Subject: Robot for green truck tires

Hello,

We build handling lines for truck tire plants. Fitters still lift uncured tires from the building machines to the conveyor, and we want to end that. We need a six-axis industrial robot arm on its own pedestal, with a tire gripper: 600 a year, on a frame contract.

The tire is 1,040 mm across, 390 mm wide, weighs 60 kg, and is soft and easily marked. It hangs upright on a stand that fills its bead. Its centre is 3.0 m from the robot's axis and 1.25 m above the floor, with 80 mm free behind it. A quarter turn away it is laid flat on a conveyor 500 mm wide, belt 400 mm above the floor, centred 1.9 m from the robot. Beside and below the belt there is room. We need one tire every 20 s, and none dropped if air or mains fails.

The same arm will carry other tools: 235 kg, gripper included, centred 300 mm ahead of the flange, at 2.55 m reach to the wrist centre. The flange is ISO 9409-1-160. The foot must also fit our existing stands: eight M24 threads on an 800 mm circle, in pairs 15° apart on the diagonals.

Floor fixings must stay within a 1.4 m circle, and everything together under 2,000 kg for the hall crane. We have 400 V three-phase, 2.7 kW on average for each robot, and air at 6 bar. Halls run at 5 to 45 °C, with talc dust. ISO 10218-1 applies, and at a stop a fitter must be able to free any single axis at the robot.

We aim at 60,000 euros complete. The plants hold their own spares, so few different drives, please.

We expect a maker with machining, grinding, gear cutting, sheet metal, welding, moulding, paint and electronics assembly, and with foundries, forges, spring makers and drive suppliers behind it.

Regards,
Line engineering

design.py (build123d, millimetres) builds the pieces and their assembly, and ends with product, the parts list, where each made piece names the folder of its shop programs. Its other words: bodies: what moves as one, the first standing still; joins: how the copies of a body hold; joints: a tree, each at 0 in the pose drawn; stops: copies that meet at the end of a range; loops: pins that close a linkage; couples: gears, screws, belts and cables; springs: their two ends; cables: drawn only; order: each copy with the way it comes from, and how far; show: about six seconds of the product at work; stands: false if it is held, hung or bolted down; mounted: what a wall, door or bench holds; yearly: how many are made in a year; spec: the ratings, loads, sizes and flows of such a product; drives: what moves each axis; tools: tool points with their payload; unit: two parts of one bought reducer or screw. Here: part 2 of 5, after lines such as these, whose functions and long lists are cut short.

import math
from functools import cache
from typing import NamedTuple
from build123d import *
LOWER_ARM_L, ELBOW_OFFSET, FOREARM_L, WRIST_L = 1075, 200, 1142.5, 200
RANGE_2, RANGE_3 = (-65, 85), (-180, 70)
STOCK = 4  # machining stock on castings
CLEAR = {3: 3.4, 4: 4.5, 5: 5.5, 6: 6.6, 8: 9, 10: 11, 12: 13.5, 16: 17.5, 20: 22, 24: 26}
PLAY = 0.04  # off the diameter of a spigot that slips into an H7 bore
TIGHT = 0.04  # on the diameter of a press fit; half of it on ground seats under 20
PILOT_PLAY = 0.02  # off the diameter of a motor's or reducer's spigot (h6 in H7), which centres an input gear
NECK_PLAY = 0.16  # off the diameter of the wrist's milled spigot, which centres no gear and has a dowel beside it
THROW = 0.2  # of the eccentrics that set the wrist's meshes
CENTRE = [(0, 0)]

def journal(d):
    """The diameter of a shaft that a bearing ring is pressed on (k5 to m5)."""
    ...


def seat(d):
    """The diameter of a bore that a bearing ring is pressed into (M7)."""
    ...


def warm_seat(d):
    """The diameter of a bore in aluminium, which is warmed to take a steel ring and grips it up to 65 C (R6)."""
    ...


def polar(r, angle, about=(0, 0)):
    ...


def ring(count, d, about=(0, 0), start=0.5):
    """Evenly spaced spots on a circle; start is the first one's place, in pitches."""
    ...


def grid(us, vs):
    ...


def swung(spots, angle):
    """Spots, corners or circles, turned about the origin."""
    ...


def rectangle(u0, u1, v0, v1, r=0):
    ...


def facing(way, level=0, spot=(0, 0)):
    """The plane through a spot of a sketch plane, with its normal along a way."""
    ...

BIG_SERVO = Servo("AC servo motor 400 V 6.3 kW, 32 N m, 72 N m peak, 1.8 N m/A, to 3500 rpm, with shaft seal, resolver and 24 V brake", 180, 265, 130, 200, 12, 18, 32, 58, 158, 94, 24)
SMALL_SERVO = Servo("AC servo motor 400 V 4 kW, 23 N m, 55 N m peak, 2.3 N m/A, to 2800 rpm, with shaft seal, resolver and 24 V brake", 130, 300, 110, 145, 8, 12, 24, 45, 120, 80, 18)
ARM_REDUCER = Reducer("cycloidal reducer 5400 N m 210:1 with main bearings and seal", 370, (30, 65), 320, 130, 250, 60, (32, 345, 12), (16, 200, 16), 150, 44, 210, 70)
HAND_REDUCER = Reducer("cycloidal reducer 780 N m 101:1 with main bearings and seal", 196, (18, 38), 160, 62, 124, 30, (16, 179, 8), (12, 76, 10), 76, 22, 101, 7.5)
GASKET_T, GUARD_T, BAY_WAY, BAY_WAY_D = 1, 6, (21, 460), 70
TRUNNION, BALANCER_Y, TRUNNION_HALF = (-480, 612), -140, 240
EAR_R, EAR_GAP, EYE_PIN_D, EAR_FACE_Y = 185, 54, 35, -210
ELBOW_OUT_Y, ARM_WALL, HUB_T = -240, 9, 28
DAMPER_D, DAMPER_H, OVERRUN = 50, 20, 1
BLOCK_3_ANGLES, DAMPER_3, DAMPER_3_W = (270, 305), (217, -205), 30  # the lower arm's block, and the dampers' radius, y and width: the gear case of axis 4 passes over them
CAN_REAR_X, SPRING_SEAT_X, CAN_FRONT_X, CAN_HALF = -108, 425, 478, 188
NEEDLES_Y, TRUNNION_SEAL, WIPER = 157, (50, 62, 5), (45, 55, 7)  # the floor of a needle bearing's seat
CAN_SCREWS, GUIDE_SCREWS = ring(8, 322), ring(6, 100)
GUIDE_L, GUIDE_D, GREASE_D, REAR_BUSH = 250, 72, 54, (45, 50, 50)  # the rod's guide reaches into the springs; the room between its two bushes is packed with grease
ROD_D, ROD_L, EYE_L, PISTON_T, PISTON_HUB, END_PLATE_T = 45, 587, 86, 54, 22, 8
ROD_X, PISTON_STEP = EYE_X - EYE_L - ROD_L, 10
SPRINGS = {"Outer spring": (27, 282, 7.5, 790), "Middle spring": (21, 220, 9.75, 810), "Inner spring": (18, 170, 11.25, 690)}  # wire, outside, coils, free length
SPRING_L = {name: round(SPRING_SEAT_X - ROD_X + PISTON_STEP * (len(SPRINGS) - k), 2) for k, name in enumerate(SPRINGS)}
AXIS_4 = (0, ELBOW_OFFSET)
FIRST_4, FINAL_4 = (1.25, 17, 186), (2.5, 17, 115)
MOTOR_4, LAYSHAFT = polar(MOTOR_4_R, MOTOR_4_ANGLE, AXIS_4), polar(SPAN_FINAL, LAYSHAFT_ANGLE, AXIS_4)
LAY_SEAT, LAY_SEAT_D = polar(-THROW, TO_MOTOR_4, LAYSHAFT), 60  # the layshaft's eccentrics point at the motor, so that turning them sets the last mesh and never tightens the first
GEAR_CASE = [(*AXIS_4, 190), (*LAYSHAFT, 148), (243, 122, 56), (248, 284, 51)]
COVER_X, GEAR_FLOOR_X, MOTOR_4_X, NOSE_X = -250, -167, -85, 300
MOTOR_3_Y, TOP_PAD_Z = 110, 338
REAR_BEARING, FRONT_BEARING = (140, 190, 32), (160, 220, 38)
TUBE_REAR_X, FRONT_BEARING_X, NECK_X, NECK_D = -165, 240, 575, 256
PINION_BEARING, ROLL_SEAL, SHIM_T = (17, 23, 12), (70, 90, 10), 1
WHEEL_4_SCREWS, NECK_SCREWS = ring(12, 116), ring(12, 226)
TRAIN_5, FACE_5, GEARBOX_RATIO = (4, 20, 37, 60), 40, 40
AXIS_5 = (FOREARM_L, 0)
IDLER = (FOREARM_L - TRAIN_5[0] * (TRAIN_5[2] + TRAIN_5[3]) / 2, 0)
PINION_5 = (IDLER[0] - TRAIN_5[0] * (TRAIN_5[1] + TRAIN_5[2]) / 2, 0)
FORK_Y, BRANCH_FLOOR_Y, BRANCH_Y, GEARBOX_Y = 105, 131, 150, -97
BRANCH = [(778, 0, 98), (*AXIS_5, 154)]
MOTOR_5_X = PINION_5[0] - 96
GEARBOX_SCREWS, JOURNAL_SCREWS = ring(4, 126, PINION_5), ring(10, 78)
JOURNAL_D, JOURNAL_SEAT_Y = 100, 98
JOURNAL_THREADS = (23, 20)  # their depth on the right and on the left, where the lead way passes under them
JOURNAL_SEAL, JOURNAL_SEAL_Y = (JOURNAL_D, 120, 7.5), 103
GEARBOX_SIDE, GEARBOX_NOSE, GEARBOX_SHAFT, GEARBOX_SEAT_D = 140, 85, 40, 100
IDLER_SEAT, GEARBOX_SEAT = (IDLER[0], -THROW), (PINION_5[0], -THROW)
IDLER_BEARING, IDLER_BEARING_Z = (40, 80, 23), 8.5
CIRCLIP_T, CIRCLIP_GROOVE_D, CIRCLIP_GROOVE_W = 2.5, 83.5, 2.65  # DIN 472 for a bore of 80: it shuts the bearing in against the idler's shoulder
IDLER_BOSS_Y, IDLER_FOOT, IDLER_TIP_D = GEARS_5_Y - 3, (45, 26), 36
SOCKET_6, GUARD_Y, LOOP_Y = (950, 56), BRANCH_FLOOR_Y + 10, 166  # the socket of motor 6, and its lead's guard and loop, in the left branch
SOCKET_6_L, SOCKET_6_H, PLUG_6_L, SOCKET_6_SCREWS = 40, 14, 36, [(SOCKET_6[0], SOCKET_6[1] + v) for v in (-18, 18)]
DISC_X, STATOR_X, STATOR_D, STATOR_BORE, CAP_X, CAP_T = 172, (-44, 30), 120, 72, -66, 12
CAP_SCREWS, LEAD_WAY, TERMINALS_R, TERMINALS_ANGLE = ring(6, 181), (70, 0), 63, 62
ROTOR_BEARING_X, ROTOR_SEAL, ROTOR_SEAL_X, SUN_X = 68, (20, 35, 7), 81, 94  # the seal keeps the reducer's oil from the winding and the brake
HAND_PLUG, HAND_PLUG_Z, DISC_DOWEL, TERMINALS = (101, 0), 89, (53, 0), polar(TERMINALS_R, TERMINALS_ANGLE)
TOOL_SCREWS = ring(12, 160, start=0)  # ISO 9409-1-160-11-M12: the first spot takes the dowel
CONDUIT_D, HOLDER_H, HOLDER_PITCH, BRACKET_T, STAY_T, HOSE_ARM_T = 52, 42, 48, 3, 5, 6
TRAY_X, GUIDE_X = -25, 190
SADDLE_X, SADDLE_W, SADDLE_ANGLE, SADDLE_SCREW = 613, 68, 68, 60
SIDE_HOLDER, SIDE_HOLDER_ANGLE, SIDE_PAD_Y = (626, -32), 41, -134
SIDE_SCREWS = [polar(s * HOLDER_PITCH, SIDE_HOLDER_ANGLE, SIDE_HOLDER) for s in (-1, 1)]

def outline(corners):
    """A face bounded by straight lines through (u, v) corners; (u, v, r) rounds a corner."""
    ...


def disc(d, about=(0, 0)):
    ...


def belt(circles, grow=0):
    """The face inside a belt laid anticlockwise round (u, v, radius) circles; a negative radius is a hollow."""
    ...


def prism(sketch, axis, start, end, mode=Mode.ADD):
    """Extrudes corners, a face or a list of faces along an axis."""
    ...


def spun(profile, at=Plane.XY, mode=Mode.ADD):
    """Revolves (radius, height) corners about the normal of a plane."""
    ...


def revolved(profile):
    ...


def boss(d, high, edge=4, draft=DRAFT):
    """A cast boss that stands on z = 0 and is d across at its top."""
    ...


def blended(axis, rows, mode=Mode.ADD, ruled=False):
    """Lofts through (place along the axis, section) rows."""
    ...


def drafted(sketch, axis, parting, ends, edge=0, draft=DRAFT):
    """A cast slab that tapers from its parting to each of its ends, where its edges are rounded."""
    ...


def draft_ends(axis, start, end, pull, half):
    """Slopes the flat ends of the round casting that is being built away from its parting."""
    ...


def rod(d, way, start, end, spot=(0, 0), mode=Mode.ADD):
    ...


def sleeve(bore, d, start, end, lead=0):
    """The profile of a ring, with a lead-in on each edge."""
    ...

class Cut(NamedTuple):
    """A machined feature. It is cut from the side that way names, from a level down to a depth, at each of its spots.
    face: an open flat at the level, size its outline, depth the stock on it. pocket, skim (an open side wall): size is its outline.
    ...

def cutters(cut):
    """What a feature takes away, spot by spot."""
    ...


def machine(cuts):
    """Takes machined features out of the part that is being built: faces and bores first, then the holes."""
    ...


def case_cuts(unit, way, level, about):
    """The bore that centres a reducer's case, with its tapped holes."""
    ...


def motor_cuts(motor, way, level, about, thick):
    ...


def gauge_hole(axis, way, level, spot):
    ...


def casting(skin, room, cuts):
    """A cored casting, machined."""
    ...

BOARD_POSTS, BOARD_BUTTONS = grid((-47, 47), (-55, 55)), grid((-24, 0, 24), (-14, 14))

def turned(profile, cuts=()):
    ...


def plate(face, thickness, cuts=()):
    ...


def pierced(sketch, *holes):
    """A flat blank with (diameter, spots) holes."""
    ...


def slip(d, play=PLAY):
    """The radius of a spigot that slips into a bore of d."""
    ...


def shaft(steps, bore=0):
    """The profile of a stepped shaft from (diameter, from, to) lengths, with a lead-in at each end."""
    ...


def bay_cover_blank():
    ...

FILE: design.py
def make_bay_cover():
    return plate(bay_cover_blank(), BRACKET_T)


def button_guard_blank():
    """The buttons lie sunk in its holes, so that only a finger presses them"""
    return pierced(rectangle(-45, 45, -35, 35, 10), (18, BOARD_BUTTONS))


def make_button_guard():
    return plate(button_guard_blank(), GUARD_T)


def calibration_cover_blank():
    return pierced(rectangle(-28, 28, -23, 23, 5), (CLEAR[6], CENTRE))


def make_calibration_cover():
    return plate(calibration_cover_blank(), BRACKET_T)


# ---- Balancer
@cache
def balancer_skin():
    rear, front = CAN_REAR_X - STOCK - 2, CAN_FRONT_X + STOCK + 2
    with BuildPart() as skin:
        spun([(0, rear), (174, rear), (174, 404, 14), (156, 414, 6), (153, 440, 18), (113, 448, 4), (108, 458, 6), (84, 461, 10), (70, 470, 8), (68, front), (0, front)], facing("+x"))
        add([facing(way, 140 * s) * boss(104, CAN_HALF + STOCK - 140, 0, 12) for way, s in (("+y", 1), ("-y", -1))], clean=False)
        draft_ends("x", rear + 1.2, front - 2, "y", 200)
    return skin.part


@cache
def balancer_room():
    with BuildPart() as room:
        spun([(0, CAN_REAR_X - 110), (149, CAN_REAR_X - 106), (149, -78), (164, -50, 20), (164, 392, 12), (143, 406, 4), (143, SPRING_SEAT_X, 2), (36, SPRING_SEAT_X), (36, 560), (0, 562)], facing("+x"))
        add([facing(way, 170 * s) * boss(90, 21, 4, 20) for way, s in (("-y", 1), ("+y", -1))], mode=Mode.SUBTRACT, clean=False)
        draft_ends("x", CAN_REAR_X - 104, 558, "y", 200)
    return room.part


BALANCER_CUTS = [
    Cut("drill", "vents", "+x", 452, 30, CLEAR[6], ring(6, 250)),
    Cut("bore", "rear face", "-x", CAN_REAR_X - STOCK - 1, STOCK + 1, 352, rough=296),
    Cut("tap", "end plate screws", "-x", CAN_REAR_X, 20, 10, CAN_SCREWS),
    Cut("face", "front face", "+x", CAN_FRONT_X, STOCK + 1, disc(144)),
    Cut("bore", "guide seat", "+x", CAN_FRONT_X, CAN_FRONT_X - SPRING_SEAT_X + 2, 80, rough=72, lead=1),
    Cut("tap", "guide screws", "+x", CAN_FRONT_X, 20, 8, GUIDE_SCREWS),
    *(cut for way, s in (("+y", 1), ("-y", -1)) for cut in (Cut("face", "trunnion face", way, s * CAN_HALF, STOCK + 1, disc(112)), Cut("bore", "trunnion bearing", way, s * CAN_HALF, CAN_HALF - NEEDLES_Y, 62 - TIGHT, lead=1)))]


def make_balancer_housing():
    return casting(balancer_skin(), balancer_room(), BALANCER_CUTS)


def end_plate_blank():
    return pierced(disc(346), (CLEAR[10], CAN_SCREWS))


END_PLATE_CUTS = [Cut("tap", "vents and jack screws", "+z", END_PLATE_T, END_PLATE_T + 3, 8, ring(4, 250))]  # screws in them hold the piston while the eye is pinned


def make_end_plate():
    return plate(end_plate_blank(), END_PLATE_T, END_PLATE_CUTS)


PISTON_SEATS = [corner for k, (wire, outside, *_) in enumerate(SPRINGS.values()) for r, z in [(outside / 2 - wire - 2, PISTON_T - PISTON_STEP * (len(SPRINGS) - k))]
                for corner in ((r, z), (r, z + PISTON_STEP - 1), (r - 1, z + PISTON_STEP))]
PISTON = [(12.25, PISTON_T - PISTON_HUB), (28, PISTON_T - PISTON_HUB), (28, 0), (144, 0), (145, 1), (145, 23), (144, 24), *PISTON_SEATS, (12.25, PISTON_T)]
PISTON_ROD = shaft([(24, 1 - PISTON_T, 2 - PISTON_HUB), (19.5, 2 - PISTON_HUB, 8 - PISTON_HUB), (24, 8 - PISTON_HUB, 0), (ROD_D - 0.08, 0, ROD_L), (19.5, ROD_L, ROD_L + 6), (24, ROD_L + 6, ROD_L + 33)])
REAR_BUSH_X = REAR_BUSH[2] - GUIDE_L
GUIDE_NOSE, GUIDE_SPIGOT = [(34, 22), (36, 12), (60, 12), (62, 10), (62, 0)], [(GUIDE_D / 2, -66), (slip(80), -51), (slip(80), 0)]
GUIDE_FRONT_BORE = [(26, 22), (26, -51)]
GUIDE_REAR_BORE = [(REAR_BUSH[1] / 2 + 1, -GUIDE_L), (REAR_BUSH[1] / 2, 1 - GUIDE_L), (REAR_BUSH[1] / 2, REAR_BUSH_X), (24, REAR_BUSH_X), (24, REAR_BUSH_X + 11)]
GREASE_ROOM = [(GREASE_D / 2, REAR_BUSH_X + 14), (GREASE_D / 2, -52)]
ROD_GUIDE = [*GUIDE_NOSE, *GUIDE_SPIGOT[::-1], (GUIDE_D / 2, -GUIDE_L), *GUIDE_REAR_BORE, *GREASE_ROOM, *GUIDE_FRONT_BORE[::-1]]
WIPER_X = 24
GUIDE_BUSH = [*shaft([(52 + TIGHT, -40, 22), (64, 22, WIPER_X + WIPER[2])], ROD_D)[:-1], (WIPER[1] / 2 + 0.5, WIPER_X + WIPER[2]), (WIPER[1] / 2, WIPER_X + WIPER[2] - 0.5), (WIPER[1] / 2, WIPER_X), (ROD_D / 2, WIPER_X)]
TRUNNION_PIN = shaft([(50 - PLAY, NEEDLES_Y + 0.5, CAN_HALF + 2), (60 - PLAY, CAN_HALF + 2, TRUNNION_HALF), (120, TRUNNION_HALF, TRUNNION_HALF + 10)])
EYE_PIN = shaft([(30 - PLAY, -46, -26), (journal(EYE_PIN_D), -26, 28), (40 - PLAY, 28, BALANCER_Y - EAR_FACE_Y), (70, BALANCER_Y - EAR_FACE_Y, 78)])
EYE_SPACER = sleeve(EYE_PIN_D + 0.2, 45 - PLAY, 11.5, EAR_GAP / 2 - 1.2, 0.5)
ROD_GUIDE_CUTS = [Cut("drill", "screws", "+z", 12, 14, CLEAR[8], GUIDE_SCREWS)]
TRUNNION_PIN_CUTS = [Cut("drill", "screws", "+z", TRUNNION_HALF + 10, 12, CLEAR[8], ring(4, 92)),
                     Cut("drill", "grease way", "-z", NEEDLES_Y + 0.5, 78, 6.8), Cut("tap", "grease nipple", "+z", TRUNNION_HALF + 10, 14, 8)]
EYE_PIN_CUTS = [Cut("tap", "puller thread", "+z", 78, 24, 12), Cut("drill", "screws", "+z", 78, 9, CLEAR[6], ring(4, 56))]


def make_piston():
    return turned(PISTON)


def make_piston_rod():
    return turned(PISTON_ROD)


def guide_skin():
    with BuildPart() as skin:
        spun([(0, -GUIDE_L - 6), (GUIDE_D / 2, -GUIDE_L - 6), (GUIDE_D / 2, -70, 10), (43, -58), (43, -7, 4), (65, -3), (65, 15), (40, 18, 4), (38, 28), (0, 28)])
        draft_ends("z", -GUIDE_L - STOCK, 22 + STOCK, "x", 80)
    return skin.part


def guide_room():
    with BuildPart() as room:
        spun([(0, -GUIDE_L - 50), (21, -GUIDE_L - 50), (21, REAR_BUSH_X + 8), *GREASE_ROOM, (21, -46), (21, 72), (0, 72)])
        draft_ends("z", -GUIDE_L - 48, 70, "x", 80)
    return room.part


def make_rod_guide():
    return turned(ROD_GUIDE, ROD_GUIDE_CUTS)


def make_guide_bush():
    return turned(GUIDE_BUSH)


def make_trunnion_pin():
    return turned(TRUNNION_PIN, TRUNNION_PIN_CUTS)


def make_eye_pin():
    return turned(EYE_PIN, EYE_PIN_CUTS)


def make_eye_spacer():
    return turned(EYE_SPACER)


@cache
def rod_eye_skin():
    return drafted(belt([(-EYE_L + 1, -18, 4), (-59, -43, -21), (0, 0, 48), (-59, 43, -21), (-EYE_L + 1, 18, 4)]), "y", 0, [-22, 22], 2)


ROD_EYE_CUTS = [Cut("bore", "seal seat", "+y", 22, 45, 65, lead=0.5), Cut("bore", "bearing seat", "-y", -22, 33.5, seat(72), rough=65, lead=1),
                Cut("face", "rod face", "-x", -EYE_L, STOCK + 1, rectangle(-24, 24, -24, 24)), Cut("tap", "rod", "-x", -EYE_L, 38, 24)]
NIPPLE_TAP, NIPPLE_TURN = Cut("tap", "grease nipple", "+z", 48, 11, 8), Rot(0, -30, 0)  # it feeds the groove in the bearing's outer ring


def make_rod_eye():
    with BuildPart() as part:
        add(rod_eye_skin())
        machine(ROD_EYE_CUTS)
        add(NIPPLE_TURN * cutters(NIPPLE_TAP)[0], mode=Mode.SUBTRACT)
    return part.part


def make_spring(name):
    wire, outside = SPRINGS[name][:2]
    return turned(sleeve(outside - 2 * wire, outside, 0, SPRING_L[name]))


# ---- Arm housing
def rim_spots(circles, inset, count, start=0.5):
    """Screw spots spaced evenly along a cover's rim."""
    rim = belt(circles, -inset).outer_wire()
    return [(round(p.X, 1), round(p.Y, 1)) for p in (rim @ ((k + start) / count) for k in range(count))]


GEAR_CASE_SCREWS = rim_spots(GEAR_CASE, 11, 16)
GEAR_CASE_DOWELS = rim_spots(GEAR_CASE, 11, 16, 0)[::8]
DOWEL_LINE = math.degrees(math.atan2(GEAR_CASE_DOWELS[1][1] - GEAR_CASE_DOWELS[0][1], GEAR_CASE_DOWELS[1][0] - GEAR_CASE_DOWELS[0][0]))
STOP_LUGS = [(a + end + s * OVERRUN, s) for a, end, s in zip(BLOCK_3_ANGLES, RANGE_3, (-1, 1))]  # the angle of the block's face when the lug meets its damper, and the side
TOP_PAD_SCREWS, GUIDE_PAD_SCREWS = grid((TRAY_X - HOLDER_PITCH, TRAY_X + HOLDER_PITCH), (0,)), grid((GUIDE_X - 28, GUIDE_X + 28), (0,))
HOUSING_PLUGS = [(-205, 0), (0, -112)]


def stop_lug(angle, side, root):
    return swung(rectangle(root, DAMPER_3[0] + 26, *sorted((side * DAMPER_H, side * (DAMPER_H + 50))), 9), angle)


@cache
def housing_skin():
    face = ELBOW_OUT_Y + ARM_REDUCER.seat[1]
    with BuildPart() as skin:
        spun([(0, face - STOCK), (187, face - STOCK), (187, -112, 50), (142, -30, 90), (128, MOTOR_3_Y + STOCK), (0, MOTOR_3_Y + STOCK)], facing("+y"))
        spun([(0, -160), (146, -160), (134, -128, 40), (130, 286, 10), (124, NOSE_X + STOCK), (0, NOSE_X + STOCK)], facing("+x", 0, AXIS_4))
        blended("x", [(20, rectangle(-148, 92, -112, 236, 50)), (140, rectangle(-134, 88, -62, 228, 50)), (268, rectangle(-76, 72, 98, 220, 50))])
        add([drafted(belt(GEAR_CASE), "x", COVER_X - STOCK, [-150], 16),
             drafted(rectangle(118, 292, 94, 316, 34), "x", -170, [MOTOR_4_X + STOCK]),
             facing("+x", -160, LAYSHAFT) * boss(80, 22, 6),
             drafted(rectangle(-100, 232, -44, 44, 16), "z", 300, [TOP_PAD_Z + STOCK], 0, 8),
             *(drafted(stop_lug(*lug, root), "y", face + 2, [end], 5, 1.1) for lug in STOP_LUGS for root, end in ((120, -52), (189, DAMPER_3[1] - 13)))], clean=False)
    return skin.part


@cache
def housing_room():
    """The oil room of axis 4, and that of axis 3 with the tunnel of its input shaft"""
    case, pilot = ARM_REDUCER.body / 2 - STOCK, BIG_SERVO.pilot / 2 - STOCK
    rear, front = REAR_BEARING[1] / 2, FRONT_BEARING[1] / 2
    with BuildPart() as room:
        spun([(0, -200), (rear - 7, -200), (rear - 7, -120), (120, -104, 8), (118, 214, 6), (front - 8, 226), (front - 8, 380), (0, 382)], facing("+x", 0, AXIS_4))
        spun([(0, -90), (128, -90), (128, -30), (116, 76, 8), (0, 76)], facing("+y"))
        blended("x", [(60, rectangle(-100, 72, -78, 190, 38)), (140, rectangle(-100, 72, -44, 190, 38)), (208, rectangle(-86, 66, 34, 190, 38))])
        prism(belt(GEAR_CASE, -22), "x", COVER_X - 70, GEAR_FLOOR_X - 2)
        prism(rectangle(152, 270, 116, 296, 24), "x", -180, MOTOR_4_X - 30)
        rod(SMALL_SERVO.pilot - 2 * STOCK, "x", -120, -30, MOTOR_4)
        add([facing("-z", TOP_PAD_Z, spot) * boss(28, 30, 6, 10) for spot in TOP_PAD_SCREWS + GUIDE_PAD_SCREWS], mode=Mode.SUBTRACT, clean=False)
        spun([(0, -180), (case + 11, -180), (case + 11, -74, 22), (pilot + 12, -74), (pilot + 12, 120), (0, 120)], facing("+y"), Mode.SUBTRACT)
        spun([(0, -250), (case - 2, -250), (case, -177), (case, -85, 12), (pilot, -85), (pilot, MOTOR_3_Y + 2), (pilot - 2, 180), (0, 180)], facing("+y"))
    return room.part


HOUSING_CUTS = [
    Cut("bore", "reducer face", "-y", ELBOW_OUT_Y + ARM_REDUCER.seat[1] - STOCK - 1, STOCK + 1, 376, rough=ARM_REDUCER.body - 2 * STOCK),
    *case_cuts(ARM_REDUCER, "-y", ELBOW_OUT_Y + ARM_REDUCER.seat[1], (0, 0)),
    Cut("bore", "motor 3 face", "+y", MOTOR_3_Y + STOCK + 1, STOCK + 1, 242, rough=BIG_SERVO.pilot - 2 * STOCK),
    *motor_cuts(BIG_SERVO, "+y", MOTOR_3_Y, (0, 0), 12),
    Cut("face", "cover face", "-x", COVER_X, STOCK + 1, belt(GEAR_CASE, 2)),
    Cut("bore", "rear bearing face", "-x", GEAR_FLOOR_X - 3, 5, 216, [AXIS_4], REAR_BEARING[1] - 14),
    Cut("bore", "rear bearing seat", "-x", TUBE_REAR_X, REAR_BEARING[2], warm_seat(REAR_BEARING[1]), [AXIS_4], REAR_BEARING[1] - 14, 1),
    Cut("bore", "layshaft bearing seat", "-x", GEAR_FLOOR_X - 2, 17, warm_seat(LAY_SEAT_D), [LAY_SEAT], lead=1),
    Cut("sink", "layshaft relief", "-x", GEAR_FLOOR_X + 15, 2, 42, [LAYSHAFT]),
    Cut("tap", "cover screws", "-x", COVER_X, 20, 8, GEAR_CASE_SCREWS),
    Cut("ream", "cover dowels", "-x", COVER_X, 12, 8, GEAR_CASE_DOWELS, lead=0.5),
    Cut("bore", "nose", "+x", NOSE_X + STOCK + 1, STOCK + 1, 256, [AXIS_4], FRONT_BEARING[1] - 16),
    Cut("bore", "front bearing seat", "+x", NOSE_X, NOSE_X - FRONT_BEARING_X, warm_seat(FRONT_BEARING[1]), [AXIS_4], FRONT_BEARING[1] - 16, 1),
    Cut("pocket", "motor 4 face", "+x", MOTOR_4_X + STOCK + 1, STOCK + 1, rectangle(-68, 82, -78, 70, 12), [MOTOR_4]),
    *motor_cuts(SMALL_SERVO, "+x", MOTOR_4_X, MOTOR_4, 12),
    Cut("face", "bracket pad", "+z", TOP_PAD_Z, STOCK + 1, rectangle(-100, 232, -44, 44)),
    Cut("tap", "bracket screws", "+z", TOP_PAD_Z, 14, 8, TOP_PAD_SCREWS + GUIDE_PAD_SCREWS),
    gauge_hole(3, "-x", -187, (-155, 0)), gauge_hole(4, "+z", ELBOW_OFFSET + 130.5, (NOSE_X - 30, 0)),
    Cut("sink", "axis 3 oil plug seat", "-z", -190, 10, 34, HOUSING_PLUGS[1:]),
    Cut("tap", "axis 3 oil plug", "-z", -180, 30, 20, HOUSING_PLUGS[1:])]


def make_arm_housing():
    return casting(housing_skin(), housing_room(), HOUSING_CUTS)


COVER_FLOOR_X, COVER_PLUGS = COVER_X - 7, [(0, 300), (130, -5)]


@cache
def gear_cover_skin():
    with BuildPart() as skin:
        add([drafted(belt(GEAR_CASE), "x", COVER_X + STOCK, [COVER_X - 17], 6, 4), facing("-x", COVER_X - 10, LAYSHAFT) * boss(78, 15, 5, 10), facing("-x", COVER_X - 10, AXIS_4) * boss(150, 12, 4, 20)], clean=False)
    return skin.part


@cache
def gear_cover_room():
    with BuildPart() as room:
        add(drafted(belt(GEAR_CASE, -22), "x", COVER_X + STOCK, [COVER_X + 24, COVER_FLOOR_X], 4, 5))
        add([facing("+x", COVER_X - 10, spot) * boss(d, 9 + STOCK, 0, 5) for spot, d in ((LAYSHAFT, 78), (MOTOR_4, 44))], mode=Mode.SUBTRACT, clean=False)
    return room.part


GEAR_COVER_CUTS = [
    Cut("face", "joint face", "+x", COVER_X, STOCK + 1, belt(GEAR_CASE, 2)),
    Cut("bore", "layshaft bearing seat", "+x", COVER_X, 15.4, warm_seat(LAY_SEAT_D), [LAY_SEAT], lead=1),  # 0.4 of end float
    Cut("bore", "pinion bearing seat", "+x", COVER_X, PINION_BEARING[2] + 0.5, PINION_BEARING[1] - TIGHT, [MOTOR_4], lead=0.5),
    Cut("sink", "layshaft relief", "+x", COVER_X - 15, 2, 42, [LAYSHAFT]),
    Cut("drill", "screws", "+x", COVER_X, 19, CLEAR[8], GEAR_CASE_SCREWS),
    Cut("ream", "dowels", "+x", COVER_X, 9, 8, GEAR_CASE_DOWELS, lead=0.5),
    Cut("bore", "sleeve way", "-x", COVER_X - 23, 18, ROLL_SEAL[0] + 6, [AXIS_4]),
    Cut("bore", "seal seat", "-x", COVER_X - 22, 12, ROLL_SEAL[1], [AXIS_4], lead=1),
    Cut("sink", "screw seats", "-x", COVER_X - 18, 8, 26, rim_spots(GEAR_CASE, 7, len(GEAR_CASE_SCREWS))),
    Cut("sink", "oil plug seats", "-x", COVER_X - 18, 2, 34, COVER_PLUGS),
    Cut("tap", "oil plugs", "-x", COVER_X - 16, 15, 20, COVER_PLUGS)]


def machined(skin, cuts):
    with BuildPart() as part:
        add(skin, clean=False)
        machine(cuts)
    return part.part


def make_gear_cover():
    return casting(gear_cover_skin(), gear_cover_room(), GEAR_COVER_CUTS)


# ---- Gears
BACKLASH = {FIRST_4[0]: 0.04, FINAL_4[0]: 0.01, TRAIN_5[0]: 0.01}  # off a tooth, by module: eccentrics set the meshes next to the joints to 0.02


def tooth_gaps(module, teeth, start, end):
    """Cuts involute teeth of 20 degrees into the blank that is being built; a tooth points along x."""
    pitch = module * teeth / 2
    base, root, tip = pitch * math.cos(math.radians(20)), pitch - 1.25 * module, pitch + 1.05 * module
    unrolled = lambda r: math.degrees(math.tan(a := math.acos(min(base / r, 1))) - a)
    half = lambda r: math.degrees((math.pi * module / 2 - BACKLASH[module]) / 2 / pitch) + unrolled(pitch) - unrolled(r)
    foot = max(base, root + 0.25 * module)
    flare = {root + up * module: wider * module for up, wider in ((0, 0.38), (0.15, 0.13), (0.5, 0))} if teeth < 25 else {}  # the fillet that the hob leaves at a pinion's root
    arcs = [(low, (low + high) / 2, high) for low, high in ([(foot, pitch), (pitch, tip)] if teeth < 40 else [(foot, tip)])] + [flare] * bool(flare)
    edges = []
    for k in range(teeth):
        at = lambda r, side, k=k: polar(r, 360 * k / teeth + side * (half(r) + math.degrees(flare.get(r, 0) / r)))
        for side in (-1, 1):
            edges += [Edge.make_line(at(max(flare, default=root), side), at(foot, side)), *(Edge.make_three_point_arc(*(at(r, side) for r in arc)) for arc in arcs)]
        edges += [Edge.make_line(at(tip, -1), at(tip, 1)), Edge.make_line(at(root, 1), at(root, -1, k + 1))]
    prism(Face(Wire.make_circle(tip + 1), [Wire(edges)]), "z", start, end, Mode.SUBTRACT)


def gear(blank, module, teeth, start, end, cuts=(), keyway=None):
    """A turned blank with hobbed teeth. keyway: width, and depth from the axis."""
    with BuildPart() as part:
        spun(blank)
        machine(cuts)
        if keyway:
            prism(rectangle(0, keyway[1], -keyway[0] / 2, keyway[0] / 2), "z", start, max(z for _, z in blank), Mode.SUBTRACT)
        tooth_gaps(module, teeth, start, end)
    return part.part


def eccentric(blank, d, start, end, inside, cuts=()):
    """A turned blank with one round that is ground off centre, toward x."""
    with BuildPart() as part:
        spun(blank)
        prism(disc(d, (THROW, 0)) if inside else pierced(disc(d + 2), (d, [(THROW, 0)])), "z", start, end, Mode.SUBTRACT)
        machine(cuts)
    return part.part


def tip_r(module, teeth):
    return module * (teeth + 2) / 2


# Module, teeth, and where they start and end
ROLL_WHEEL_TEETH, LAYSHAFT_TEETH = (*FINAL_4[::2], 7, 47), (*FINAL_4[:2], 3, 47)
LAY_WHEEL_TEETH, ROLL_PINION_TEETH = (*FIRST_4[::2], 0, 20), (*FIRST_4[:2], 131, 155)
BEND_WHEEL_TEETH, IDLER_TEETH, BEND_PINION_TEETH = (*TRAIN_5[::3], 0, FACE_5), (*TRAIN_5[::2], 0, FACE_5), (*TRAIN_5[:2], 0, FACE_5)
KEYWAY, PINION_KEYWAY = (8, 18.3), (12, 23.3)  # DIN 6885 for shafts of 30 and 40
LAY_HUB_D, LAY_HUB_L, KEY_L = 64, 30, 28
ROLL_WHEEL = [(32, -12), (slip(90) - 1, -12), (slip(90), -11), (slip(90), 0), (69.9, 0), (69.9, SHIM_T), (77, SHIM_T), (77, 7), (tip_r(*FINAL_4[::2]), 7), (tip_r(*FINAL_4[::2]), 47), (128, 47), (122, 20), (33, 20), (32, 19)]
ROLL_SLEEVE = shaft([(64 + TIGHT, -12, 20), (ROLL_SEAL[0] - 0.08, 20, TUBE_REAR_X - COVER_X + 24)], 54)
ROLL_WHEEL_CUTS = [Cut("drill", "screws", "+z", 20, 22, CLEAR[10], WHEEL_4_SCREWS)]
LAYSHAFT_BLANK = shaft([(25 + TIGHT / 2, -15, 0), (32, 0, 3), (2 * tip_r(*FINAL_4[:2]), 3, 47), (35, 47, 51), (30 + TIGHT, 51, 83), (25 + TIGHT / 2, 83, 98)])
LAYSHAFT_CUTS = [Cut("pocket", "key seat", "+x", 16, 5, belt([(0, 51 + LAY_HUB_L / 2 + s * (KEY_L / 2 - 4), 4) for s in (-1, 1)]))]
LAY_WHEEL = [(15, 0.8), (15.8, 0), (tip_r(*FIRST_4[::2]), 0), (tip_r(*FIRST_4[::2]), 20), (LAY_HUB_D / 2 + 2, 20), (LAY_HUB_D / 2, 22), (LAY_HUB_D / 2, LAY_HUB_L), (15, LAY_HUB_L)]
ROLL_PINION = [(0, 48), (12, 48), (12, 8), (13, 7), (19, 7), (19, 56), (8.75, 70), (8.75, 131), (tip_r(*FIRST_4[:2]), 131), (tip_r(*FIRST_4[:2]), 155),
               (slip(PINION_BEARING[0]), 155), (slip(PINION_BEARING[0]), 175.5), (slip(PINION_BEARING[0]) - 1, 176.5), (0, 176.5)]
WEB_5 = 23
BEND_WHEEL = [(20, 6), (56, 6), (56, 1), (57, 0), (tip_r(*TRAIN_5[::3]), 0), (tip_r(*TRAIN_5[::3]), FACE_5), (102, FACE_5), (98, WEB_5), (20, WEB_5)]
BEND_WHEEL_CUTS = [Cut("drill", "screws", "+z", WEB_5, WEB_5 - 4, CLEAR[12], JOURNAL_SCREWS)]
IDLER_BLANK = [(seat(IDLER_BEARING[1]) / 2, 1), (IDLER_BEARING[1] / 2 + 1, 0), (tip_r(*TRAIN_5[::2]), 0), (tip_r(*TRAIN_5[::2]), FACE_5), (36, FACE_5),
               (36, FACE_5 - IDLER_BEARING_Z), (seat(IDLER_BEARING[1]) / 2, FACE_5 - IDLER_BEARING_Z),
               *sleeve(seat(IDLER_BEARING[1]), CIRCLIP_GROOVE_D, IDLER_BEARING_Z, IDLER_BEARING_Z - CIRCLIP_GROOVE_W)]
BEND_PINION = [(GEARBOX_SHAFT / 2, 0.8), (GEARBOX_SHAFT / 2 + 0.8, 0), (tip_r(*TRAIN_5[:2]), 0), (tip_r(*TRAIN_5[:2]), FACE_5), (GEARBOX_SHAFT / 2, FACE_5)]
# Diameter, start and end of each eccentric round, and whether it is a bore; it is turned on centre, with SWELL on its diameter
IDLER_THROW, GEARBOX_THROW, LAY_THROW, SWELL = (journal(IDLER_BEARING[0]), 5.5, 28.5, False), (GEARBOX_NOSE, 0, 34, True), (seat(52), 0, 15, True), 2 * THROW + 0.1
IDLER_PIN_L, IDLER_SCREW_Z, IDLER_RELIEF_Z = 42, 28, 9
IDLER_PIN = [*shaft([(IDLER_FOOT[0] - PILOT_PLAY, -IDLER_FOOT[1], 0), (52, 0, IDLER_THROW[1]), (IDLER_BEARING[0] - 1.5, IDLER_THROW[1], IDLER_RELIEF_Z),
                     (IDLER_THROW[0] + SWELL, IDLER_RELIEF_Z, IDLER_THROW[2]), (IDLER_TIP_D - PILOT_PLAY, IDLER_THROW[2], IDLER_PIN_L)])[:-1],
             (9, IDLER_PIN_L), (9, IDLER_SCREW_Z), (0, IDLER_SCREW_Z)]  # one end in the housing, the other in the cover
IDLER_PIN_CUTS = [Cut("drill", "screw", "+z", IDLER_SCREW_Z, IDLER_SCREW_Z + IDLER_FOOT[1] + 1, CLEAR[10]), Cut("drill", "spanner holes", "+z", IDLER_PIN_L, 5, 3, ring(2, 26, start=0))]
GEARBOX_ECCENTRIC = shaft([(GEARBOX_SEAT_D + 8, 0, 4), (GEARBOX_SEAT_D - PILOT_PLAY, 4, GEARBOX_THROW[2])], GEARBOX_NOSE - SWELL)
GEARBOX_ECCENTRIC_CUTS = [Cut("drill", "spanner holes", "+z", GEARBOX_THROW[2], 6, 3, ring(4, 92))]
LAY_ECCENTRIC = sleeve(LAY_THROW[0] - SWELL, LAY_SEAT_D + TIGHT / 2, *LAY_THROW[1:3], 1)  # tighter than a bearing, so that it keeps its angle


def make_roll_wheel():
    return gear(ROLL_WHEEL, *ROLL_WHEEL_TEETH, ROLL_WHEEL_CUTS)


def make_roll_sleeve():
    return turned(ROLL_SLEEVE)


def make_layshaft():
    return gear(LAYSHAFT_BLANK, *LAYSHAFT_TEETH, LAYSHAFT_CUTS)


def make_lay_wheel():
    return gear(LAY_WHEEL, *LAY_WHEEL_TEETH, keyway=KEYWAY)


def make_roll_pinion():
    return gear(ROLL_PINION, *ROLL_PINION_TEETH)


def make_bend_wheel():
    return gear(BEND_WHEEL, *BEND_WHEEL_TEETH, BEND_WHEEL_CUTS)


def make_idler():
    return gear(IDLER_BLANK, *IDLER_TEETH)


def make_bend_pinion():
    return gear(BEND_PINION, *BEND_PINION_TEETH, keyway=PINION_KEYWAY)


def make_idler_pin():
    return eccentric(IDLER_PIN, *IDLER_THROW, IDLER_PIN_CUTS)


def make_gearbox_eccentric():
    return eccentric(GEARBOX_ECCENTRIC, *GEARBOX_THROW, GEARBOX_ECCENTRIC_CUTS)


def make_layshaft_eccentric():
    return eccentric(LAY_ECCENTRIC, *LAY_THROW)


# ---- Forearm tube, about z, which lies along axis 4
TUBE_WINDOW = [(0, 356, 32), (0, 440, 32)]

TUBE_JOURNALS = [(REAR_BEARING[0] / 2 - 1, TUBE_REAR_X), (journal(REAR_BEARING[0]) / 2, TUBE_REAR_X + 1), (journal(REAR_BEARING[0]) / 2, -125), (76, -100), (76, 222), (journal(FRONT_BEARING[0]) / 2, 234), (journal(FRONT_BEARING[0]) / 2, FRONT_BEARING_X + FRONT_BEARING[2]),
                 (89, FRONT_BEARING_X + FRONT_BEARING[2]), (95, 284), (95, NOSE_X + 4)]
FLANGE_X, NECK_PILOT = NECK_X - 22, 190
FLARE_X = FRONT_BEARING_X + FRONT_BEARING[2] + 12  # the bore widens ahead of the bearing's shoulder, which leaves a wall of 12 under the journal
TUBE_SCREW_SEAT = [(NECK_D / 2 + 0.5, FLANGE_X), (102.5, FLANGE_X), (102.5, FLANGE_X - 11), (NECK_D / 2 + 0.5, FLANGE_X - 11)]
TUBE_REAR_BORE = [(46, TUBE_REAR_X), (45, TUBE_REAR_X + 1), (45, TUBE_REAR_X + 14)]
TUBE_FRONT_BORE = [(NECK_PILOT / 2 + 1, NECK_X), (NECK_PILOT / 2, NECK_X - 1), (NECK_PILOT / 2, NECK_X - 10)]
TUBE_CUTS = [Cut("drill", "wrist screws", "+z", NECK_X, 23, CLEAR[12], NECK_SCREWS),
             Cut("ream", "wrist dowel", "+z", NECK_X, 23, 10, [(113, 0)], lead=0.5),
             Cut("tap", "wheel screws", "-z", TUBE_REAR_X, 24, 10, WHEEL_4_SCREWS), gauge_hole(4, "+y", 100, (0, NOSE_X + 12))]


@cache
def tube_skin():
    with BuildPart() as skin:
        spun([(0, TUBE_REAR_X - 6), (73, TUBE_REAR_X - 6), (73, -128), (79, -103), (79, 219), (83, 231), (83, 268), (100, 276), (100, FLANGE_X - 8, 2.5), (NECK_D / 2, FLANGE_X - 2), (NECK_D / 2, NECK_X + 6), (0, NECK_X + 6)])
        draft_ends("z", TUBE_REAR_X - STOCK, NECK_X + STOCK + 0.8, "x", 160)
    return skin.part


@cache
def tube_room():
    with BuildPart() as room:
        spun([(0, -250), (41, -248), (41, -128), (68, -90), (68, FLARE_X), (91, FLARE_X + 40), (91, 530), (87, 550), (87, 660), (0, 663)])
        add(drafted(belt(TUBE_WINDOW, 1), "x", -60, [-150]))
        draft_ends("z", -246, 658, "x", 160)
    return room.part


def make_forearm_tube():
    with BuildPart() as part:
        add(tube_skin())
        add(tube_room(), mode=Mode.SUBTRACT)
        spun([(0, TUBE_REAR_X - 10), (110, TUBE_REAR_X - 10), (110, NOSE_X + 4), *TUBE_JOURNALS[::-1], *TUBE_REAR_BORE, (0, TUBE_REAR_BORE[-1][1])], mode=Mode.SUBTRACT)
        spun([(0, NECK_X + 10), (140, NECK_X + 10), (140, NECK_X), *TUBE_FRONT_BORE, (0, TUBE_FRONT_BORE[-1][1])], mode=Mode.SUBTRACT)
        spun(TUBE_SCREW_SEAT, mode=Mode.SUBTRACT)
        machine(TUBE_CUTS)
    return part.part


# ---- Wrist
WRIST_ROWS = [(630, 122, 122, 118), (700, 124, 124, 98), (790, 125, 126, 64), (880, 125, 128, 42), (912, 125, 120, 36), (926, 125, 104, 34)]  # x, half width, half height, corner
BRANCH_TAPER = math.degrees(math.asin((BRANCH[1][2] - BRANCH[0][2]) / (BRANCH[1][0] - BRANCH[0][0])))
BRANCH_SCREWS = [(x, s * z) for s in (1, -1) for x, z in [*(polar(142, a, AXIS_5) for a in (12, 36, 58, 80)), *(polar(run, 180 + BRANCH_TAPER, polar(142, 90 + BRANCH_TAPER, AXIS_5)) for run in (8, 62, 160, 255, 305, 355)), polar(86, 150, BRANCH[0])]]
BRANCH_DOWELS = [(x, s * z) for s in (1, -1) for x, z in [polar(205, 180 + BRANCH_TAPER, polar(142, 90 + BRANCH_TAPER, AXIS_5))]]
SADDLE_TURNS = [Rot(s * SADDLE_SCREW, 0, 0) for s in (1, -1)]
SADDLE_TAP = Cut("tap", "saddle screws", "+z", NECK_D / 2 + 0.5, 14, 8, [(SADDLE_X, 0)])


def wrist_rows(wall=0):
    return [(x, rectangle(wall - y, y - wall, wall - z, z - wall, r - wall)) for x, y, z, r in WRIST_ROWS]


@cache
def wrist_skin():
    with BuildPart() as skin:
        blended("x", wrist_rows())
        spun([(0, NECK_X - 8 - STOCK), (NECK_PILOT / 2 + STOCK, NECK_X - 8 - STOCK), (NECK_PILOT / 2 + STOCK, NECK_X - STOCK), (NECK_D / 2, NECK_X - STOCK), (NECK_D / 2, 652, 20), (116, 680), (0, 680)], facing("+x"))
        add([*(drafted(belt(BRANCH), "y", s * (BRANCH_Y + STOCK), [s * FORK_Y], 8) for s in (1, -1)),
             *(facing(way, s * (FORK_Y + 2), AXIS_5) * boss(150, FORK_Y + 2 - JOURNAL_SEAL_Y, 0, 30) for way, s in (("-y", 1), ("+y", -1))),
             drafted(belt([(IDLER[0] - 22, 0, 16), (*IDLER, 16)]), "y", -FORK_Y - 2, [-80], 6),
             drafted(belt([(*spot, 13) for spot in SIDE_SCREWS], 3), "y", -96, [SIDE_PAD_Y - STOCK])], clean=False)
    return skin.part


@cache
def wrist_room():
    """The room of motor 5 and its gearbox, and the gear and cable rooms of the two branches"""
    with BuildPart() as room:
        blended("x", wrist_rows(11)[:-1])
        rod(174, "x", NECK_X - 90, 640)
        prism(rectangle(PINION_5[0] - 72, 930, -78, 78, 10), "y", GEARBOX_Y + STOCK, -BRANCH_FLOOR_Y, Mode.SUBTRACT)
        prism([(MOTOR_5_X - 4, -70, 6), (911, -84, 6), (911, 84, 6), (MOTOR_5_X - 4, 70, 6)], "y", 60, BRANCH_Y)
        rod(GEARBOX_SEAT_D - 2 * STOCK, "y", -60, -BRANCH_Y, PINION_5)
        rod(JOURNAL_SEAL[1] - 2 * STOCK, "y", -BRANCH_Y, BRANCH_Y, AXIS_5)
        for s in (1, -1):
            prism(belt(BRANCH, -24), "y", s * (BRANCH_FLOOR_Y + 2), s * (BRANCH_Y + 60))
        add(facing("-y", -BRANCH_FLOOR_Y, IDLER) * boss(64, 10, 0, 10), mode=Mode.SUBTRACT, clean=False)
    return room.part


WRIST_CUTS = [
    *(cut for way, s in (("-y", -1), ("+y", 1)) for cut in (
        Cut("face", "cover face", way, s * BRANCH_Y, STOCK + 1, belt(BRANCH, 2)),
        Cut("bore", "bearing seat", way, s * (BRANCH_FLOOR_Y + 2), 22, warm_seat(140), [AXIS_5], JOURNAL_SEAL[1] - 2 * STOCK, 1),
        Cut("bore", "seal seat", way, s * (BRANCH_FLOOR_Y - 20), 10, JOURNAL_SEAL[1], [AXIS_5], JOURNAL_SEAL[1] - 2 * STOCK, 0.5),
        Cut("ream", "cover dowels", way, s * BRANCH_Y, 12, 8, BRANCH_DOWELS, lead=0.5),
        Cut("tap", "cover screws", way, s * BRANCH_Y, 20, 8, BRANCH_SCREWS))),
    Cut("sink", "idler boss", "-y", IDLER_BOSS_Y - 4, 4, 70, [IDLER]),
    Cut("bore", "idler pin", "-y", IDLER_BOSS_Y, IDLER_FOOT[1] + 1, IDLER_FOOT[0], [IDLER_SEAT], lead=0.5),
    Cut("tap", "idler pin screw", "-y", IDLER_BOSS_Y + IDLER_FOOT[1] + 1, 19, 10, [IDLER_SEAT]),
    Cut("sink", "gearbox screw seats", "-y", -BRANCH_FLOOR_Y - 3, 14, 18, GEARBOX_SCREWS),
    Cut("pocket", "holder pad", "-y", SIDE_PAD_Y - STOCK - 3, STOCK + 3, belt([(*spot, 17) for spot in SIDE_SCREWS])),
    Cut("tap", "holder screws", "-y", SIDE_PAD_Y, 13, 8, SIDE_SCREWS),
    Cut("bore", "gearbox face", "+y", GEARBOX_Y + STOCK + 1, STOCK + 1, GEARBOX_SIDE + 8, [PINION_5], GEARBOX_SEAT_D - 2 * STOCK),
    Cut("bore", "eccentric's recess", "+y", GEARBOX_Y, 4, GEARBOX_SEAT_D + 9, [GEARBOX_SEAT], GEARBOX_SEAT_D - 2 * STOCK),
    Cut("pocket", "socket pad", "+y", BRANCH_FLOOR_Y + 3, 3, rectangle(-24, 24, -28, 28, 8), [SOCKET_6]),
    Cut("tap", "socket screws", "+y", BRANCH_FLOOR_Y, 12, 5, SOCKET_6_SCREWS),
    Cut("bore", "eccentric's seat", "-y", -BRANCH_FLOOR_Y - 2, 41, GEARBOX_SEAT_D, [GEARBOX_SEAT], GEARBOX_SEAT_D - 2 * STOCK, 0.5),
    gauge_hole(5, "+z", 153, (FOREARM_L, 120)),
    Cut("drill", "gearbox screws", "-y", -BRANCH_FLOOR_Y + 11, 26, CLEAR[10], GEARBOX_SCREWS),
    Cut("bore", "spigot end", "-x", NECK_X - 9 - STOCK, STOCK + 1, 204, rough=174),
    Cut("spigot", "tube pilot", "-x", NECK_X - 8, 8, NECK_PILOT - NECK_PLAY, rough=NECK_D + 6, lead=1),
    Cut("tap", "tube screws", "-x", NECK_X, 28, 12, NECK_SCREWS),
    Cut("ream", "tube dowel", "-x", NECK_X, 14, 10, [(113, 0)], lead=0.5)]


def make_wrist_housing():
    with BuildPart() as part:
        add(casting(wrist_skin(), wrist_room(), WRIST_CUTS), clean=False)
        add([turn * cutters(SADDLE_TAP)[0] for turn in SADDLE_TURNS], mode=Mode.SUBTRACT, clean=False)
    return part.part


@cache
def wrist_cover_skin():
    with BuildPart() as skin:
        add([drafted(belt(BRANCH), "y", BRANCH_Y - STOCK, [BRANCH_Y + 34], 22, 3), facing("+y", BRANCH_Y + 30, (FOREARM_L + 12, 0)) * boss(150, 9, 4, 20)], clean=False)
    return skin.part


@cache
def wrist_cover_room():
    with BuildPart() as room:
        add(drafted(belt(BRANCH, -24), "y", BRANCH_Y - STOCK, [BRANCH_Y - 30, BRANCH_Y + 28], 4))
        add([facing("-y", BRANCH_Y + 29, WRIST_PLUG) * boss(40, 9, 3, 10), facing("-y", BRANCH_Y + 29, IDLER) * boss(58, 15, 0, 5)], mode=Mode.SUBTRACT, clean=False)
    return room.part


WRIST_PLUG = (770, -20)
WRIST_COVER_CUTS = [Cut("face", "joint face", "-y", BRANCH_Y, STOCK + 1, belt(BRANCH, 2)),
                    Cut("bore", "idler boss", "-y", BRANCH_Y + 13, 4, 64, [IDLER]),
                    Cut("bore", "idler pin seat", "-y", BRANCH_Y + 17, 13.4, IDLER_TIP_D, [(IDLER[0], THROW)], lead=0.5),
                    Cut("ream", "dowels", "-y", BRANCH_Y, 9, 8, BRANCH_DOWELS, lead=0.5),
                    Cut("drill", "screws", "-y", BRANCH_Y, 16, CLEAR[8], BRANCH_SCREWS),
                    Cut("sink", "screw seats", "+y", BRANCH_Y + 35, 22, 15, BRANCH_SCREWS),
                    Cut("sink", "oil plug seat", "+y", BRANCH_Y + 35, 3, 34, [WRIST_PLUG]),
                    Cut("tap", "oil plug", "+y", BRANCH_Y + 32, 18, 20, [WRIST_PLUG])]


def make_wrist_cover():
    return casting(wrist_cover_skin(), wrist_cover_room(), WRIST_COVER_CUTS)


JOURNAL = shaft([(JOURNAL_D - PLAY, JOURNAL_SEAT_Y, BRANCH_FLOOR_Y - 20), (journal(JOURNAL_D), BRANCH_FLOOR_Y - 20, BRANCH_FLOOR_Y + SHIM_T), (112 - PLAY, BRANCH_FLOOR_Y + SHIM_T, BRANCH_FLOOR_Y + 10)], 42)
JOURNAL_CUTS = [Cut("drill", "screws", "+z", BRANCH_FLOOR_Y + 10, 45, CLEAR[12], JOURNAL_SCREWS)]
# It lines the left journal and roofs its screws. The lead of motor 6 leaves by a hole in its rim, so that the loop outside takes the whole turn of axis 5
GUARD_TIGHT = 0.12  # acetal in steel, so that it still grips when cold
CABLE_GUARD = [(17, -20), (20, -20), (21 + GUARD_TIGHT / 2, -19), (21 + GUARD_TIGHT / 2, 0), (36, 0), (36, 13), (49, 13), (50, 14), (50, 33), (49, 34), (42, 34), (42, 17), (26, 17), (20, 12), (17, 4)]
CABLE_GUARD_CUTS = [Cut("drill", "lead way", "+x", 50, 10, 10.5, [(0, LOOP_Y - GUARD_Y)])]
CABLE_GUARD_NOTCHES = [Cut("bore", "screw head notches", "-z", 0, 13, 19, JOURNAL_SCREWS)]  # the journal's screw heads stand in them, and take the guard round


def make_journal():
    return turned(JOURNAL, JOURNAL_CUTS)


def make_cable_guard():
    return turned(CABLE_GUARD, CABLE_GUARD_CUTS + CABLE_GUARD_NOTCHES)


# ---- Tilting body: it is the shell of motor 6
HAND_SEAT_X = DISC_X - HAND_REDUCER.seat[1]


@cache
def tilt_skin():
    with BuildPart() as skin:
        spun([(0, CAP_X - 5), (98, CAP_X - 5), (98, CAP_X + 16, 4), (70, CAP_X + 22, 8), (70, 60, 12), (88, 84, 12), (98, 108, 12), (98, HAND_SEAT_X + 5), (0, HAND_SEAT_X + 5)], facing("+x"))
        add([facing(way, 30 * s) * boss(114, JOURNAL_SEAT_Y + 4 + STOCK - 30, 0, 1.1) for way, s in (("+y", 1), ("-y", -1))], clean=False)
        draft_ends("x", CAP_X - STOCK, HAND_SEAT_X + STOCK, "y", 120)
    return skin.part


@cache
def tilt_room():
    with BuildPart() as room:
        spun([(0, CAP_X - 70), (STATOR_D / 2 - STOCK, CAP_X - 70), (STATOR_D / 2 - STOCK, ROTOR_BEARING_X - 2, 8), (12, ROTOR_BEARING_X - 2), (12, 92), (76, 92, 4), (76, 200), (0, 200)], facing("+x"))
        draft_ends("x", CAP_X - 68, 198, "y", 120)
    return room.part


TILT_CUTS = [
    Cut("bore", "cap face", "-x", CAP_X - STOCK - 1, STOCK + 1, 200, rough=STATOR_D - 2 * STOCK),
    Cut("bore", "stator seat", "-x", CAP_X, STATOR_X[1] - CAP_X, STATOR_D, rough=STATOR_D - 2 * STOCK, lead=1),
    Cut("bore", "rotor bearing seat", "-x", ROTOR_BEARING_X - 2, 14, seat(42), rough=24, lead=1),
    Cut("bore", "seal seat", "-x", ROTOR_SEAL_X - 1, ROTOR_SEAL[2] + 1, ROTOR_SEAL[1], rough=24, lead=0.5),
    Cut("drill", "lead way", "-x", CAP_X, 56, 13, [LEAD_WAY]),
    Cut("tap", "cap screws", "-x", CAP_X, 12, 6, CAP_SCREWS),
    Cut("bore", "reducer face", "+x", HAND_SEAT_X + STOCK + 1, STOCK + 1, 200, rough=152),
    *case_cuts(HAND_REDUCER, "+x", HAND_SEAT_X, (0, 0)),
    Cut("bore", "shaft way", "+x", 93, 6, 30, rough=24),
    *(cut for way, s in (("-z", -1), ("+z", 1)) for cut in (
        Cut("sink", "oil plug seat", way, s * (HAND_PLUG_Z + 10), 10, 17, [HAND_PLUG]), Cut("tap", "oil plug", way, s * HAND_PLUG_Z, 19, 10, [HAND_PLUG]))),
    gauge_hole("5 and 6", "+z", 98, (122, 0)),
    *(cut for (way, s), thread in zip((("-y", -1), ("+y", 1)), JOURNAL_THREADS) for cut in (
        Cut("face", "journal face", way, s * (JOURNAL_SEAT_Y + 4), STOCK + 1, disc(120)),
        Cut("bore", "journal recess", way, s * (JOURNAL_SEAT_Y + 4), 4, JOURNAL_D, lead=0.5),
        Cut("tap", "journal screws", way, s * JOURNAL_SEAT_Y, thread, 12, JOURNAL_SCREWS))),
    Cut("sink", "cable entry", "+y", JOURNAL_SEAT_Y, 35, 46)]


def make_tilting_body():
    return casting(tilt_skin(), tilt_room(), TILT_CUTS)


CAP_SPIGOT = slip(STATOR_D)
END_CAP = [(18, CAP_X - CAP_T), (97, CAP_X - CAP_T), (98, CAP_X - CAP_T + 1), (98, CAP_X), (CAP_SPIGOT, CAP_X), (CAP_SPIGOT, STATOR_X[0] - 1), (CAP_SPIGOT - 1, STATOR_X[0]), (55, STATOR_X[0]), (55, CAP_X), (21.5, CAP_X), (seat(42) / 2, CAP_X - 0.5), (seat(42) / 2, CAP_X - 10.4), (18, CAP_X - 10.4)]
BRAKE_SCREWS, TERMINAL_SCREWS = ring(3, 88), swung(grid((TERMINALS_R,), (-20, 20)), TERMINALS_ANGLE)
END_CAP_CUTS = [Cut("drill", "screws", "-z", CAP_X - CAP_T, 14, CLEAR[6], CAP_SCREWS), Cut("bore", "lead way", "-z", CAP_X - CAP_T, 24, 26, [(LEAD_WAY[0] - 6, 0)]), Cut("tap", "brake screws", "-z", CAP_X - CAP_T, 14, 5, BRAKE_SCREWS),
                Cut("tap", "terminal block", "-z", CAP_X - CAP_T, 7, 4, TERMINAL_SCREWS)]
ROTOR_SHAFT = shaft([(12 + TIGHT / 2, -130, -110), (17 + TIGHT / 2, -110, CAP_X - 10), (journal(20), CAP_X - 10, CAP_X + 2), (26 + TIGHT, CAP_X + 2, ROTOR_BEARING_X),
                     (journal(20), ROTOR_BEARING_X, ROTOR_SEAL_X - 1), (ROTOR_SEAL[0] - PLAY, ROTOR_SEAL_X - 1, SUN_X - 3), (18, SUN_X - 1, SUN_X), (14 + TIGHT / 2, SUN_X, SUN_X + 18)])
TOOL_DISC = [(0, DISC_X), (62, DISC_X), (62, DISC_X - 3), (63, DISC_X - 4), (98, DISC_X - 4), (100, DISC_X - 2), (100, WRIST_L - 1.5), (98.5, WRIST_L), (51, WRIST_L), (50, WRIST_L - 1), (50, WRIST_L - 8), (0, WRIST_L - 8)]
DISC_SCREWS = ring(*HAND_REDUCER.carrier_screws[:2])
TOOL_DISC_CUTS = [Cut("drill", "clamping holes", "+z", WRIST_L - 8, 22, CLEAR[6], ring(3, 46)),  # the carrier's face shuts them
                  Cut("sink", "screw seats", "+z", WRIST_L - 8, 10, 17, DISC_SCREWS), Cut("drill", "carrier screws", "+z", WRIST_L - 18, 11, CLEAR[10], DISC_SCREWS),
                  Cut("tap", "tool screws", "+z", WRIST_L, 22, 12, TOOL_SCREWS[1:]), Cut("ream", "tool dowel", "+z", WRIST_L, 14, 12, TOOL_SCREWS[:1], lead=0.5)]
TOOL_DISC_PINS = [Cut("ream", "carrier dowel", "-z", DISC_X, 9, 6, [DISC_DOWEL], lead=0.5), gauge_hole(6, "+y", 100, (0, 184))]


def make_end_cap():
    return turned(END_CAP, END_CAP_CUTS)


def make_rotor_shaft():
    return turned(ROTOR_SHAFT)


def make_tool_disc():
    return turned(TOOL_DISC, TOOL_DISC_CUTS + TOOL_DISC_PINS)


@cache
def brake_cover_skin():
    return revolved([(0, -STOCK), (98, -STOCK), (97.5, 10, 2), (84, 10, 2), (81, 66, 14), (0, 66)])


@cache
def brake_cover_room():
    return revolved([(0, -30), (77, -30), (79, -STOCK), (76, 61, 10), (0, 61)])


BRAKE_COVER_CUTS = [Cut("face", "joint face", "-z", 0, STOCK + 1, disc(200)), Cut("drill", "screws", "-z", 0, 12, CLEAR[6], CAP_SCREWS), Cut("sink", "screw seats", "+z", 12, 4, 11, CAP_SCREWS)]


def make_brake_cover():
    return casting(brake_cover_skin(), brake_cover_room(), BRAKE_COVER_CUTS)


# ---- Sheet brackets
class Strip(NamedTuple):
    """Sheet of one width, bent along the (x, z) corners of its middle. holes: (diameter, x, y) in level legs."""
    path: list
    width: float
    holes: list
    thickness: float = BRACKET_T


def bent(strip):
    spots, t = [Vector(*p) for p in strip.path], strip.thickness
    normals = [Vector(0, 0, 1).cross(b - a).normalized() for a, b in zip(spots, spots[1:])]
    sides = []
    for s in (1, -1):
        corners = [(*(p + (m + n) * (s * t / 2 / (1 + m.dot(n)))),)[:2] + (0 if m is n else t if s * m.cross(n).Z > 0 else 2 * t,) for p, m, n in zip(spots, normals[:1] + normals, normals + normals[-1:])]
        sides += corners[::s]
    with BuildPart() as part:
        prism(sides, "y", -strip.width / 2, strip.width / 2)
        prism([disc(d, spot) for d, *spot in strip.holes], "z", -100, 300, Mode.SUBTRACT)
    return part.part


def rolled(radius, thickness, angle, width):
    """A strip rolled about x to an inner radius, over an angle to each side of z."""
    with BuildPart() as part:
        revolve(Rot(90 - angle, 0, 0) * outline(rectangle(-width / 2, width / 2, radius, radius + thickness)), Axis.X, 2 * angle)
    return part.part


HOSE_TRAY = Strip([(-52, 42), (-52, 1.5), (52, 1.5), (52, 42)], 180, [(CLEAR[8], 0, s * HOLDER_PITCH) for s in (1, -1)])
CABLE_GUIDE = Strip([(-165, -40), (-62, STAY_T / 2), (50, STAY_T / 2)], 80, [(CLEAR[8], 0, s * 28) for s in (1, -1)], STAY_T)
